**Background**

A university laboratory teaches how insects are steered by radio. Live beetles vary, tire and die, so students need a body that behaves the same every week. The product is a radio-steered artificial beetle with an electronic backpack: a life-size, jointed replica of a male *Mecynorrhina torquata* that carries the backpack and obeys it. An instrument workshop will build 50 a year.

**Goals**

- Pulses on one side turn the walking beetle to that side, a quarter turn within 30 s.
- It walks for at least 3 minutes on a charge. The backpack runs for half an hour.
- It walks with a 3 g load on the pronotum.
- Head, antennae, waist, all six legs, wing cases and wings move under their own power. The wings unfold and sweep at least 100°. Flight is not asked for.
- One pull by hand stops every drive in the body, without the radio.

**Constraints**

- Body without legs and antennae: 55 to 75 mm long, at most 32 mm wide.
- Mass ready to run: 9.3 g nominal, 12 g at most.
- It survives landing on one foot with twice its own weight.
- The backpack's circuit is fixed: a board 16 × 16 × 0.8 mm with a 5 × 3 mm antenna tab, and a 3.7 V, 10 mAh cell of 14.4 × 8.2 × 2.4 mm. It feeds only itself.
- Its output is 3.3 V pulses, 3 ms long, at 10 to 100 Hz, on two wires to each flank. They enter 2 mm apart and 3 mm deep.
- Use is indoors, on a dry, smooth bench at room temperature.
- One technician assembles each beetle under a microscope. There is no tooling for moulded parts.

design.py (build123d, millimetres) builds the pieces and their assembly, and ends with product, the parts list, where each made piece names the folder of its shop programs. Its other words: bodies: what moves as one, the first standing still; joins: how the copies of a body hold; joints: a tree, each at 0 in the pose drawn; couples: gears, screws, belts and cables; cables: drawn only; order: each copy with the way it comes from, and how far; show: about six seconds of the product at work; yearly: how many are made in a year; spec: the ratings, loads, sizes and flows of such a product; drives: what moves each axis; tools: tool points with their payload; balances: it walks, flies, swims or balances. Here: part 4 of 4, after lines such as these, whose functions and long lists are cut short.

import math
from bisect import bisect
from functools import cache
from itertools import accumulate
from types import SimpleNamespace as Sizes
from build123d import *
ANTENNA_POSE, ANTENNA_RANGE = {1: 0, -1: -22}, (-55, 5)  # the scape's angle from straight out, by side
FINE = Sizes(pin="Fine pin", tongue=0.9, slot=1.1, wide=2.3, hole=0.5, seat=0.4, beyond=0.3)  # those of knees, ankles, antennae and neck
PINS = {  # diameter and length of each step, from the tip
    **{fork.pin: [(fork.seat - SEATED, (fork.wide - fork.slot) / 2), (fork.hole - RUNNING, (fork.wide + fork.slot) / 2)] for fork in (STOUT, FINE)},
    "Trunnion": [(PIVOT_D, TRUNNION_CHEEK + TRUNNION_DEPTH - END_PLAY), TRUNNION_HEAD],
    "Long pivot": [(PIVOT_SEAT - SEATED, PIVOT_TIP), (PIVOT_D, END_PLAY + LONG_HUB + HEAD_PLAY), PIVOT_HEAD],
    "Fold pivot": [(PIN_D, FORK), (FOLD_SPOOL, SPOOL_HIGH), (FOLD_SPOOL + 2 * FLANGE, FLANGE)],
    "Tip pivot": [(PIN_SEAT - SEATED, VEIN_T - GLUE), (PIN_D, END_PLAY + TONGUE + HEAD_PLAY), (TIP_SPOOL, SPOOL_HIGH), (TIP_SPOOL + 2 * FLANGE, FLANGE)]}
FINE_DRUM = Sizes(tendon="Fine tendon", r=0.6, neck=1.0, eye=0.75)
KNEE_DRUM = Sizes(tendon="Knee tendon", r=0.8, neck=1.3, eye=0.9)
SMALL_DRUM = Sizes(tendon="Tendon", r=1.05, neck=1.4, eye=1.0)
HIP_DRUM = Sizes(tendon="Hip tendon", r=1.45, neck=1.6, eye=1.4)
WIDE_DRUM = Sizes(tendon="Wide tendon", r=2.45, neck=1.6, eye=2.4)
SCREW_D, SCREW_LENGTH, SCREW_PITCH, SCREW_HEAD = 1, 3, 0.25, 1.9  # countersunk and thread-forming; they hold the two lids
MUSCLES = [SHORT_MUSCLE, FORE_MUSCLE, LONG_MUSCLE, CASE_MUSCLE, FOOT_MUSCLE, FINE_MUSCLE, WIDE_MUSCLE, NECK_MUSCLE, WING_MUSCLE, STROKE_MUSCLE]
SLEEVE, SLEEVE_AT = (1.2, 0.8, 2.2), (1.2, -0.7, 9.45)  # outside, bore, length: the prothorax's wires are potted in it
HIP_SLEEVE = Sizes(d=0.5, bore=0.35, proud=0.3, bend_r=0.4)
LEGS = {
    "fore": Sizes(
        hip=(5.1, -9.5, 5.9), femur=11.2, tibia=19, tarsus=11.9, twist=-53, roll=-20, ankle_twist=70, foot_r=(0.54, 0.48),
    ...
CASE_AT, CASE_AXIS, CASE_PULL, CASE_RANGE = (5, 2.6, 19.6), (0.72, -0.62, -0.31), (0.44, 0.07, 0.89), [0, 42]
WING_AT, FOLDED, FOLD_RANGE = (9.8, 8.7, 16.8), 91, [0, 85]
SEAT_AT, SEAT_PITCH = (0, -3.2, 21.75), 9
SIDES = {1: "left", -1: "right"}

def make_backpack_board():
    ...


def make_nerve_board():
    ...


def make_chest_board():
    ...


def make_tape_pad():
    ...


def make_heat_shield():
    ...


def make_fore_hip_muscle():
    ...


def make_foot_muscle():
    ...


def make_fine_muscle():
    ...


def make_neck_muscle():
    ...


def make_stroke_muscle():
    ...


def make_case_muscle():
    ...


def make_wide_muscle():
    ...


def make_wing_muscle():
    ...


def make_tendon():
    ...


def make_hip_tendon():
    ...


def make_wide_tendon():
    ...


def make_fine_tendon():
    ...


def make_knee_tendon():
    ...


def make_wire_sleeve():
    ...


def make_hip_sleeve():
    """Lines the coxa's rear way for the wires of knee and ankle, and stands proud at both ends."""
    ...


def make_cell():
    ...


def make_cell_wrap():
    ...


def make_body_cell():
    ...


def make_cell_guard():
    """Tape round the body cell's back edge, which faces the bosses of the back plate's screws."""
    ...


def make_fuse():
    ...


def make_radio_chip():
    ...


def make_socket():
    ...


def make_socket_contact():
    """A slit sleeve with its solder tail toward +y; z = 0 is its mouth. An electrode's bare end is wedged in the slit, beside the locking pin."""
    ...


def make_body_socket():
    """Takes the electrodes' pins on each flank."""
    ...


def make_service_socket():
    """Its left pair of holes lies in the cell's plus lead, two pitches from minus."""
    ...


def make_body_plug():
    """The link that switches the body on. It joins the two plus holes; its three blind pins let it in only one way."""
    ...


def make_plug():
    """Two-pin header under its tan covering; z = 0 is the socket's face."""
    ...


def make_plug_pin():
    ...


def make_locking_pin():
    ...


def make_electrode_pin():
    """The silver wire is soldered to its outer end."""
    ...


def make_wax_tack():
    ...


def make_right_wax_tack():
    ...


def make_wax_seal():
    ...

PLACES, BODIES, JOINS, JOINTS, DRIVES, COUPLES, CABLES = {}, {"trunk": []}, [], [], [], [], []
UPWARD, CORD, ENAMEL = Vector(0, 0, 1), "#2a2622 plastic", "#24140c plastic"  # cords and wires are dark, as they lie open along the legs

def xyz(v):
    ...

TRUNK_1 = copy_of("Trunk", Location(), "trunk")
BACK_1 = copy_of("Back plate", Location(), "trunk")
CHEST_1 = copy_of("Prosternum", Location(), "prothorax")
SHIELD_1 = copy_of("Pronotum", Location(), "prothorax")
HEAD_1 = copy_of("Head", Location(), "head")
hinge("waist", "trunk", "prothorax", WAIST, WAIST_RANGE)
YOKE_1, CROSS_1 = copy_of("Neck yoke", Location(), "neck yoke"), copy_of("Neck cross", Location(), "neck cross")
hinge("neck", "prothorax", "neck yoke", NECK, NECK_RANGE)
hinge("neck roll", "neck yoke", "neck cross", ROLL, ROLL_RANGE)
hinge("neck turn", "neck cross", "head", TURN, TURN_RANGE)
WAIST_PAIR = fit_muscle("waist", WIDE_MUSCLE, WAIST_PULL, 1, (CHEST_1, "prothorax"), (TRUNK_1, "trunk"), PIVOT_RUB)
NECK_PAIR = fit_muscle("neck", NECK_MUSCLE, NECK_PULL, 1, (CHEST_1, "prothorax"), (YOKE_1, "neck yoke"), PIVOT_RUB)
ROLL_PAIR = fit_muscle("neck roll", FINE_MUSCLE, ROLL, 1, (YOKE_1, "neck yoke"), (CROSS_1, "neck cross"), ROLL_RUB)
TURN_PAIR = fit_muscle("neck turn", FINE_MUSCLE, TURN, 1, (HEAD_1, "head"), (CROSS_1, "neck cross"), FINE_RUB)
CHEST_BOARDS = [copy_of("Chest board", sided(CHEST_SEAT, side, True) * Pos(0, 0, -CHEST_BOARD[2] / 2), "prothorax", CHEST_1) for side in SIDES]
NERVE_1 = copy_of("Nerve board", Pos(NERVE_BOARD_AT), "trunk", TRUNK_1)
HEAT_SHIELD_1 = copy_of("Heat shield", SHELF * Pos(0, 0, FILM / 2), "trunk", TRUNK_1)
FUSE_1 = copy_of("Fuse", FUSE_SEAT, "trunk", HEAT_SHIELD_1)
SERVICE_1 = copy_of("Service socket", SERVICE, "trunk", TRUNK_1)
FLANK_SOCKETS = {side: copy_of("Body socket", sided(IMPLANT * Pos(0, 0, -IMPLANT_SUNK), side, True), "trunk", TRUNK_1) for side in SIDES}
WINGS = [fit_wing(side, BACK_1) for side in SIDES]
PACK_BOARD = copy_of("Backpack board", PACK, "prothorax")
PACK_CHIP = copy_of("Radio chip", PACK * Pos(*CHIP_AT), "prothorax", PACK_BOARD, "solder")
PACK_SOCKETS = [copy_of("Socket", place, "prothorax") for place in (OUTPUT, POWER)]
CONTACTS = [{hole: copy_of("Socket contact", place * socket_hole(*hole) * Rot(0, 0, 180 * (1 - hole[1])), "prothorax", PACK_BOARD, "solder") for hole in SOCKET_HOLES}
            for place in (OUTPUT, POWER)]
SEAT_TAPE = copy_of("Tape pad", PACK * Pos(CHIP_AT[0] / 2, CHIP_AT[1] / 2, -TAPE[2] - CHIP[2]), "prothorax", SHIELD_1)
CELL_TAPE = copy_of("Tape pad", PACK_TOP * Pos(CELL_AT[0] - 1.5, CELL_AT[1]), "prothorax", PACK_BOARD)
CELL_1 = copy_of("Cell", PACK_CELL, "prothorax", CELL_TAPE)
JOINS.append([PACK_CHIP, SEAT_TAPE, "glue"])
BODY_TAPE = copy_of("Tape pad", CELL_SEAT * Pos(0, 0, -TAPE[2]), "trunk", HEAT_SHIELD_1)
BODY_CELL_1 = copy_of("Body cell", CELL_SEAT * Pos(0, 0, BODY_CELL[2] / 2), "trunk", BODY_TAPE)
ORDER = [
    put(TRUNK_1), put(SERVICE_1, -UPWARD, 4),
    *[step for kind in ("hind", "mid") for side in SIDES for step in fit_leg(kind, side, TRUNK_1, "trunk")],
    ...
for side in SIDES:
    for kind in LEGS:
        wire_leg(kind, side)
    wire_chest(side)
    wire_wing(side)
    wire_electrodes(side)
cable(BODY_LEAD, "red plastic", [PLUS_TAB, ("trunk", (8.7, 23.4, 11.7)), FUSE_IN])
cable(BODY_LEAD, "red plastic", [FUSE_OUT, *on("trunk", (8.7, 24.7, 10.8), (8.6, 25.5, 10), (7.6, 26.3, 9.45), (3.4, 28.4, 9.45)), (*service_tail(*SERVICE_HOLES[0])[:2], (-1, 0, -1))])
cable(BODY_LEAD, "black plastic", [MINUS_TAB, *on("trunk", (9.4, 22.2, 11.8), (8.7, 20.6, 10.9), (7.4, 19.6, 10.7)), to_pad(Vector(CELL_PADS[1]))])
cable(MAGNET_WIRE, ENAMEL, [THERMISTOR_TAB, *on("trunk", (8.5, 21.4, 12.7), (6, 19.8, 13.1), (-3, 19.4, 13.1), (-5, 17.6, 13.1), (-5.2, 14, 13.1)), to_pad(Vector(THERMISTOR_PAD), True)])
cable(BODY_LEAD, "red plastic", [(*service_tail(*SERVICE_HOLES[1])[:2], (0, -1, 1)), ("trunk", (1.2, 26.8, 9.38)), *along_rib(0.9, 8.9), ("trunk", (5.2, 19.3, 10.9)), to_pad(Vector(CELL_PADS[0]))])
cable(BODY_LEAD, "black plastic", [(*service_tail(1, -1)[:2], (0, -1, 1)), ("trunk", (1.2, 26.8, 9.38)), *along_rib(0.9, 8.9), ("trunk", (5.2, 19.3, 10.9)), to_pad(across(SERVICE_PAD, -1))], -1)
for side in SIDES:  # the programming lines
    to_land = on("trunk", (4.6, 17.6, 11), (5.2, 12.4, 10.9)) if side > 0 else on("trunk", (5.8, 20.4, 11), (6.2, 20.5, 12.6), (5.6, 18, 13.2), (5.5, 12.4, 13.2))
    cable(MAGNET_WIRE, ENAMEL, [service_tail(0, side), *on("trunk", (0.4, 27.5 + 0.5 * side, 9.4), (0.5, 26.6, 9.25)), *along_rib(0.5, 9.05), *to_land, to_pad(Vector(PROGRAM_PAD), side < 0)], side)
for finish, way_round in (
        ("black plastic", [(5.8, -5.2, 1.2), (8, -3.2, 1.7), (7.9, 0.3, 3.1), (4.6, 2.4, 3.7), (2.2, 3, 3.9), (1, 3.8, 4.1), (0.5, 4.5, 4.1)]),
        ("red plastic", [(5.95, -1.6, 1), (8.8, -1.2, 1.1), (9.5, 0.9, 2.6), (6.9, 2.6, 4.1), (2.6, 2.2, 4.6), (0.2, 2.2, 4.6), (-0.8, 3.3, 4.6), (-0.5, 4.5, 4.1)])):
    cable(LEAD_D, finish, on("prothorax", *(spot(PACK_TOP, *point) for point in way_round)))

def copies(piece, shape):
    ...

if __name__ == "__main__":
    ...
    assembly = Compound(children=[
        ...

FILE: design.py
        *copies("Case muscle", make_case_muscle()),  # Case muscle
        *copies("Wide muscle", make_wide_muscle()),  # Wide muscle
        *copies("Wing muscle", make_wing_muscle()),  # Wing muscle
        *copies("Fore hip muscle", make_fore_hip_muscle()),  # Fore hip muscle
        *copies("Foot muscle", make_foot_muscle()),  # Foot muscle
        *copies("Fine muscle", make_fine_muscle()),  # Fine muscle
        *copies("Neck muscle", make_neck_muscle()),  # Neck muscle
        *copies("Stroke muscle", make_stroke_muscle()),  # Stroke muscle
        *copies("Fine tendon", make_fine_tendon()),  # Fine tendon
        *copies("Knee tendon", make_knee_tendon()),  # Knee tendon
        *copies("Tendon", make_tendon()),  # Tendon
        *copies("Hip tendon", make_hip_tendon()),  # Hip tendon
        *copies("Wide tendon", make_wide_tendon()),  # Wide tendon
        *copies("Nerve board", make_nerve_board()),  # Nerve board
        *copies("Chest board", make_chest_board()),  # Chest board
        *copies("Body cell", make_body_cell()),  # Body cell
        *copies("Cell guard", make_cell_guard()),  # Cell guard
        *copies("Heat shield", make_heat_shield()),  # Heat shield
        *copies("Fuse", make_fuse()),  # Fuse
        *copies("Body plug", make_body_plug()),  # Body plug
        *copies("Body socket", make_body_socket()),  # Body socket
        *copies("Service socket", make_service_socket()),  # Service socket
        *copies("Electrode pin", make_electrode_pin()),  # Electrode pin
        *copies("Wire sleeve", make_wire_sleeve()),  # Wire sleeve
        *copies("Hip sleeve", make_hip_sleeve()),  # Hip sleeve
        *copies("Wax seal", make_wax_seal()),  # Wax seal

        *copies("Wax tack", make_wax_tack()),  # Wax tack
        *copies("Right wax tack", make_right_wax_tack()),  # Right wax tack
        *copies("Backpack board", make_backpack_board()),  # Backpack board
        *copies("Radio chip", make_radio_chip()),  # Radio chip
        *copies("Socket", make_socket()),  # Socket
        *copies("Socket contact", make_socket_contact()),  # Socket contact
        *copies("Tape pad", make_tape_pad()),  # Tape pad
        *copies("Cell", make_cell()),  # Cell
        *copies("Cell wrap", make_cell_wrap()),  # Cell wrap
        *copies("Plug", make_plug()),  # Plug
        *copies("Plug pin", make_plug_pin()),  # Plug pin
        *copies("Locking pin", make_locking_pin()),  # Locking pin
    ])

# The beetle walks on two tripods, on the spurs of its tibiae. Only the hips work; knees and ankles are set once, and their cold bundles hold them.
# A half cycle takes 6 s, and the rail heats bundles for 3.4 of them. A bundle cools for 4 s or more before its joint turns back.
# A cycle makes 27 mm, or turns it 50 degrees, for 15 J; a charge gives twenty. With its full payload it lifts only one foot at a time.

GAIT = {  # swing and lift: ahead, midway and behind. On the floor each foot goes back 14 mm
    "fore": [(-12, -17), (10, -23), (30, -25)],
    "mid": [(4, -32), (28, -34), (52, -33)],
    "hind": [(9, 0), (33, 4), (57, 10)]}
STANCE = {"fore": (58, 65), "mid": (54, 65), "hind": (68, 60)}  # knee and ankle
AHEAD, MIDWAY, BEHIND = range(3)
RAISE = 6  # a foot in the air is lifted so far
FIRST, SECOND = ([("fore", side), ("mid", -side), ("hind", side)] for side in SIDES)
LIFT_SECONDS, SWING_SECONDS = 0.2, 0.55


def leg_at(kind, side, *pose):
    return {f"{SIDES[side]} {kind} {joint}": angle - drawn for joint, angle, drawn in zip(("swing", "lift", "knee", "ankle"), pose, LEGS[kind].pose[side])}


def legs(tripod, phase, raised=0, turning=False):
    """In a turn the legs on the pulsed side, here the left, run the other way."""
    move = {}
    for kind, side in tripod:
        swing, lift = GAIT[kind][BEHIND - phase if turning and side > 0 else phase]
        move |= leg_at(kind, side, swing, lift + raised, *STANCE[kind])
    return move


def half_cycle(down, up, turning=False, turns_next=False):
    """One tripod pushes while the other is carried ahead."""
    return [(legs(up, BEHIND, RAISE), LIFT_SECONDS), (legs(down, MIDWAY) | legs(up, MIDWAY, RAISE), SWING_SECONDS),
            (legs(down, BEHIND, 0, turning) | legs(up, AHEAD, RAISE, turns_next), SWING_SECONDS), (legs(up, AHEAD, 0, turns_next), LIFT_SECONDS)]


def wings(joint, left, right=None):
    return {f"left wing {joint}": left, f"right wing {joint}": left if right is None else right}


def beat(pitch, *strokes):
    return wings("pitch", pitch) | wings("stroke", *strokes)


def look(nod, roll, turn, antennae):
    return {"neck": nod, "neck roll": roll, "neck turn": turn, **{f"{name} antenna": antennae - ANTENNA_POSE[side] for side, name in SIDES.items()}}


STAND_UP = legs(FIRST, AHEAD) | legs(SECOND, BEHIND)
STEPS = [*half_cycle(FIRST, SECOND), *half_cycle(SECOND, FIRST, turns_next=True), *half_cycle(FIRST, SECOND, turning=True)]
MEANWHILE = [
    wings("fold", 12), wings("fold", 50) | look(-4, -15, -7, -45), wings("fold", FOLD_RANGE[1]) | look(0, 0, 0, 0) | {"waist": 3}, beat(10, 15) | {"waist": 0},
    beat(20, 44), beat(-10, -24), beat(20, 12, 40), beat(20, 20, 44), beat(5, 14, 30) | look(0, 8, 4, -15), beat(0, 0) | look(0, 0, 0, -30),  # the pulses also shorten that wing's stroke
    wings("fold", 40), wings("fold", 25)]
SHOW = [{"light": True, "seconds": 0.1}, {"move": leg_at("fore", 1, -35, 23, 10, 0) | look(0, 15, 7, -50), "seconds": 0.7},
        {"move": STAND_UP | wings("case", CASE_RANGE[1]) | look(12, 0, 0, 0), "seconds": 1},
        *({"move": step | more, "seconds": seconds} for (step, seconds), more in zip(STEPS, MEANWHILE)),
        {"move": wings("fold", 0), "seconds": 0.3}, {"move": wings("case", 0), "seconds": 0.5}]

BLACK, RED_BROWN, TAN, VEIN_BROWN = "#17130f plastic", "#5e201c plastic", "#c8924a plastic", "#4a2410 plastic"
PRINTED = {
    "Trunk": BLACK, "Back plate": "#3a1512 plastic", "Prosternum": BLACK, "Pronotum": "#14141a plastic", "Head": TAN, "Antenna": BLACK,
    "Left wing case": RED_BROWN, "Right wing case": RED_BROWN, "Wing rocker": VEIN_BROWN, "Axillary plate": VEIN_BROWN, "Right axillary plate": VEIN_BROWN,
    "Left wing": VEIN_BROWN, "Right wing": VEIN_BROWN, "Left wing tip": VEIN_BROWN, "Right wing tip": VEIN_BROWN, "Coxa collar": BLACK, "Neck yoke": BLACK, "Neck cross": BLACK,
    **{f"{side.title()} {kind} {link}": "#42190f plastic" if kind == "hind" else BLACK for side in SIDES.values() for kind in LEGS for link in ("femur", "tibia")},
    **{f"{kind.title()} tarsus": BLACK for kind in LEGS}, "Right fore tarsus": BLACK, "Right mid tarsus": BLACK}
MADE = {
    **{name: ("resin", finish) for name, finish in PRINTED.items()},  # a tinted grade that bears 100 C, as the coils reach 90 C
    "Wing membrane": ("PET", "#e0a028 plastic"), "Tip membrane": ("PET", "#b87420 plastic"), "Tape pad": ("foam", "black foam"),
    "Heat shield": ("PET", "#c8ccd0 plastic"),  # aluminised between two plies
    **{name: ("stainless steel 303", "blackened steel" if name == FINE.pin else "stainless steel") for name in PINS}, "Coxa": ("aluminium 6061-T6", "black anodised"), "Coxa bush": ("PTFE", BLACK),  # carbon-filled
    "Backpack board": ("FR4", "#1d5c3c plastic"), "Nerve board": ("FR4", "#1d5c3c plastic"), "Chest board": ("FR4", "#1d5c3c plastic")}
MUSCLE_PAIR = "shape-memory actuator: two opposed bundles of insulated NiTi coil on PEEK blocks, with their tendon"  # laced to order from catalogue coil, not a stock unit
POUCH = "#e6e6ea plastic"  # the laminate's nylon skin
SOCKET_STRIP, POTTED_PLUG = "socket strip 2 x 4, 1.0 mm pitch, surface mount, 1 A", "two-pin plug, 1.0 mm pitch, potted, 1 A"
WEIGHT, PAYLOAD_KG = 0.105, 0.003  # newtons in all; the pronotum carries 30% of a 10 g animal

product = {
    "name": "Cyborg beetle with radio backpack",
    "yearly": 50,
    "pieces": {
        **{name: {"folder": name.lower().replace(" ", "_"), "material": material, "finish": finish} for name, (material, finish) in MADE.items()},
        "Screw": {"bought": f"countersunk thread-forming screw {SCREW_D} x {SCREW_LENGTH}, cross recess", "material": "steel", "finish": "blackened steel", "grams": 0.02,
                  "threads": [{"male": True, "d": SCREW_D, "pitch": -SCREW_PITCH, "from": [0, 0, (SCREW_D - SCREW_HEAD) / 2], "to": [0, 0, -SCREW_LENGTH]}]},
        **{muscle.name: {"bought": MUSCLE_PAIR, "material": "nickel-titanium", "finish": "#4a3f3a plastic", "grams": muscle.grams} for muscle in MUSCLES},
        **{drum.tendon: {"bought": MUSCLE_PAIR, "material": "aramid cord", "finish": CORD, "grams": 0.0005} for drum in (FINE_DRUM, KNEE_DRUM, SMALL_DRUM, HIP_DRUM, WIDE_DRUM)},
        "Wire sleeve": {"bought": f"soft PVC sleeving {SLEEVE[1]} x {SLEEVE[0]}, cut to {SLEEVE[2]}", "material": "PVC", "finish": "black plastic", "grams": 0.001},
        "Hip sleeve": {"bought": f"silicone sleeving {HIP_SLEEVE.bore} x {HIP_SLEEVE.d}, cut to 5.7", "material": "silicone rubber", "finish": "black rubber", "grams": 0.001},
        "Eye": {"bought": "black glass bead 2.8 mm", "material": "glass", "finish": "black plastic", "grams": 0.03},
        "Body cell": {"bought": "lithium polymer cell 3.7 V 25 mAh 30C with protection and thermistor", "material": "aluminium laminate", "finish": "aluminium", "grams": 1.05},
        "Cell guard": {"bought": "polyimide tape 8 mm", "material": "polyimide tape", "finish": "#e8a800 plastic", "grams": 0.005},
        "Fuse": {"bought": "chip fuse 0603, 1 A 32 V, fast", "material": "ceramic", "finish": "white plastic", "grams": 0.003},
        "Body socket": {"bought": "socket strip 1 x 2, 2.0 mm pitch, 2 A", "material": "PBT", "finish": "black plastic", "grams": 0.04},
        "Electrode pin": {"bought": "header pin 0.4 x 3.3, gilt", "material": "brass", "finish": "gold", "grams": 0.002},
        "Service socket": {"bought": "socket strip 2 x 3, 1.27 mm pitch, 1 A, with a keying plug in one hole", "material": "PBT", "finish": "black plastic", "grams": 0.06},
        "Body plug": {"bought": "keyed shorting plug 2 x 3 less one pin, 1.27 mm pitch, 1 A", "material": "PBT", "finish": "black plastic", "grams": 0.04},
        "Radio chip": {"bought": "CC2431 2.4 GHz radio microcontroller, QFN-48", "material": "epoxy", "finish": "black plastic", "grams": 0.13},
        "Socket": {"bought": SOCKET_STRIP, "material": "PBT", "finish": "black plastic", "grams": 0.035},
        "Socket contact": {"bought": SOCKET_STRIP, "material": "phosphor bronze", "finish": "gold", "grams": 0.004},
        "Cell": {"bought": "lithium polymer cell 3.7 V 10 mAh with protection", "material": "aluminium laminate", "finish": POUCH, "grams": 0.35},
        "Cell wrap": {"bought": "polyimide tape 5 mm", "material": "polyimide tape", "finish": "#e8a800 plastic", "grams": 0.012},
        "Plug": {"bought": POTTED_PLUG, "material": "PBT", "finish": "#cfa968 plastic", "grams": 0.03},
        "Plug pin": {"bought": POTTED_PLUG, "material": "brass", "finish": "gold", "grams": 0.004},
        "Hair fringe": {"bought": "nylon pile strip, 1.5 mm pile, cut to 0.7 x 10.8", "material": "nylon bristles", "finish": "#b8622c plastic", "grams": 0.004},
        "Locking pin": {"bought": "header pin 0.4 x 3.3, gilt", "material": "brass", "finish": "gold", "grams": 0.002},
        **{name: {"bought": "beeswax", "material": "beeswax", "finish": "#b4aeb0 plastic", "grams": 0.004} for name in ("Wax tack", "Right wax tack")},
        "Wax seal": {"bought": "beeswax", "material": "beeswax", "finish": "#e4dab4 plastic", "grams": 0.013}},
    "bodies": BODIES, "joins": JOINS, "joints": JOINTS, "couples": COUPLES, "drives": DRIVES, "cables": CABLES, "order": ORDER,
    "balances": True,
    "tools": [{"on": SHIELD_1, "at": xyz(SEAT_AT), "payload_kg": PAYLOAD_KG}],
    "show": SHOW,
    "spec": {"grams": 9.3, "volts": 3.7, "run_hours": 0.5,  # the backpack's; the body stands that long, and walks for four minutes of it
             "loads": [{"joint": f"{side} {kind} ankle", "newtons": 2 * WEIGHT} for side in SIDES.values() for kind in LEGS]}}  # a landing on one foot; legs and wings this slim break under a hand's force
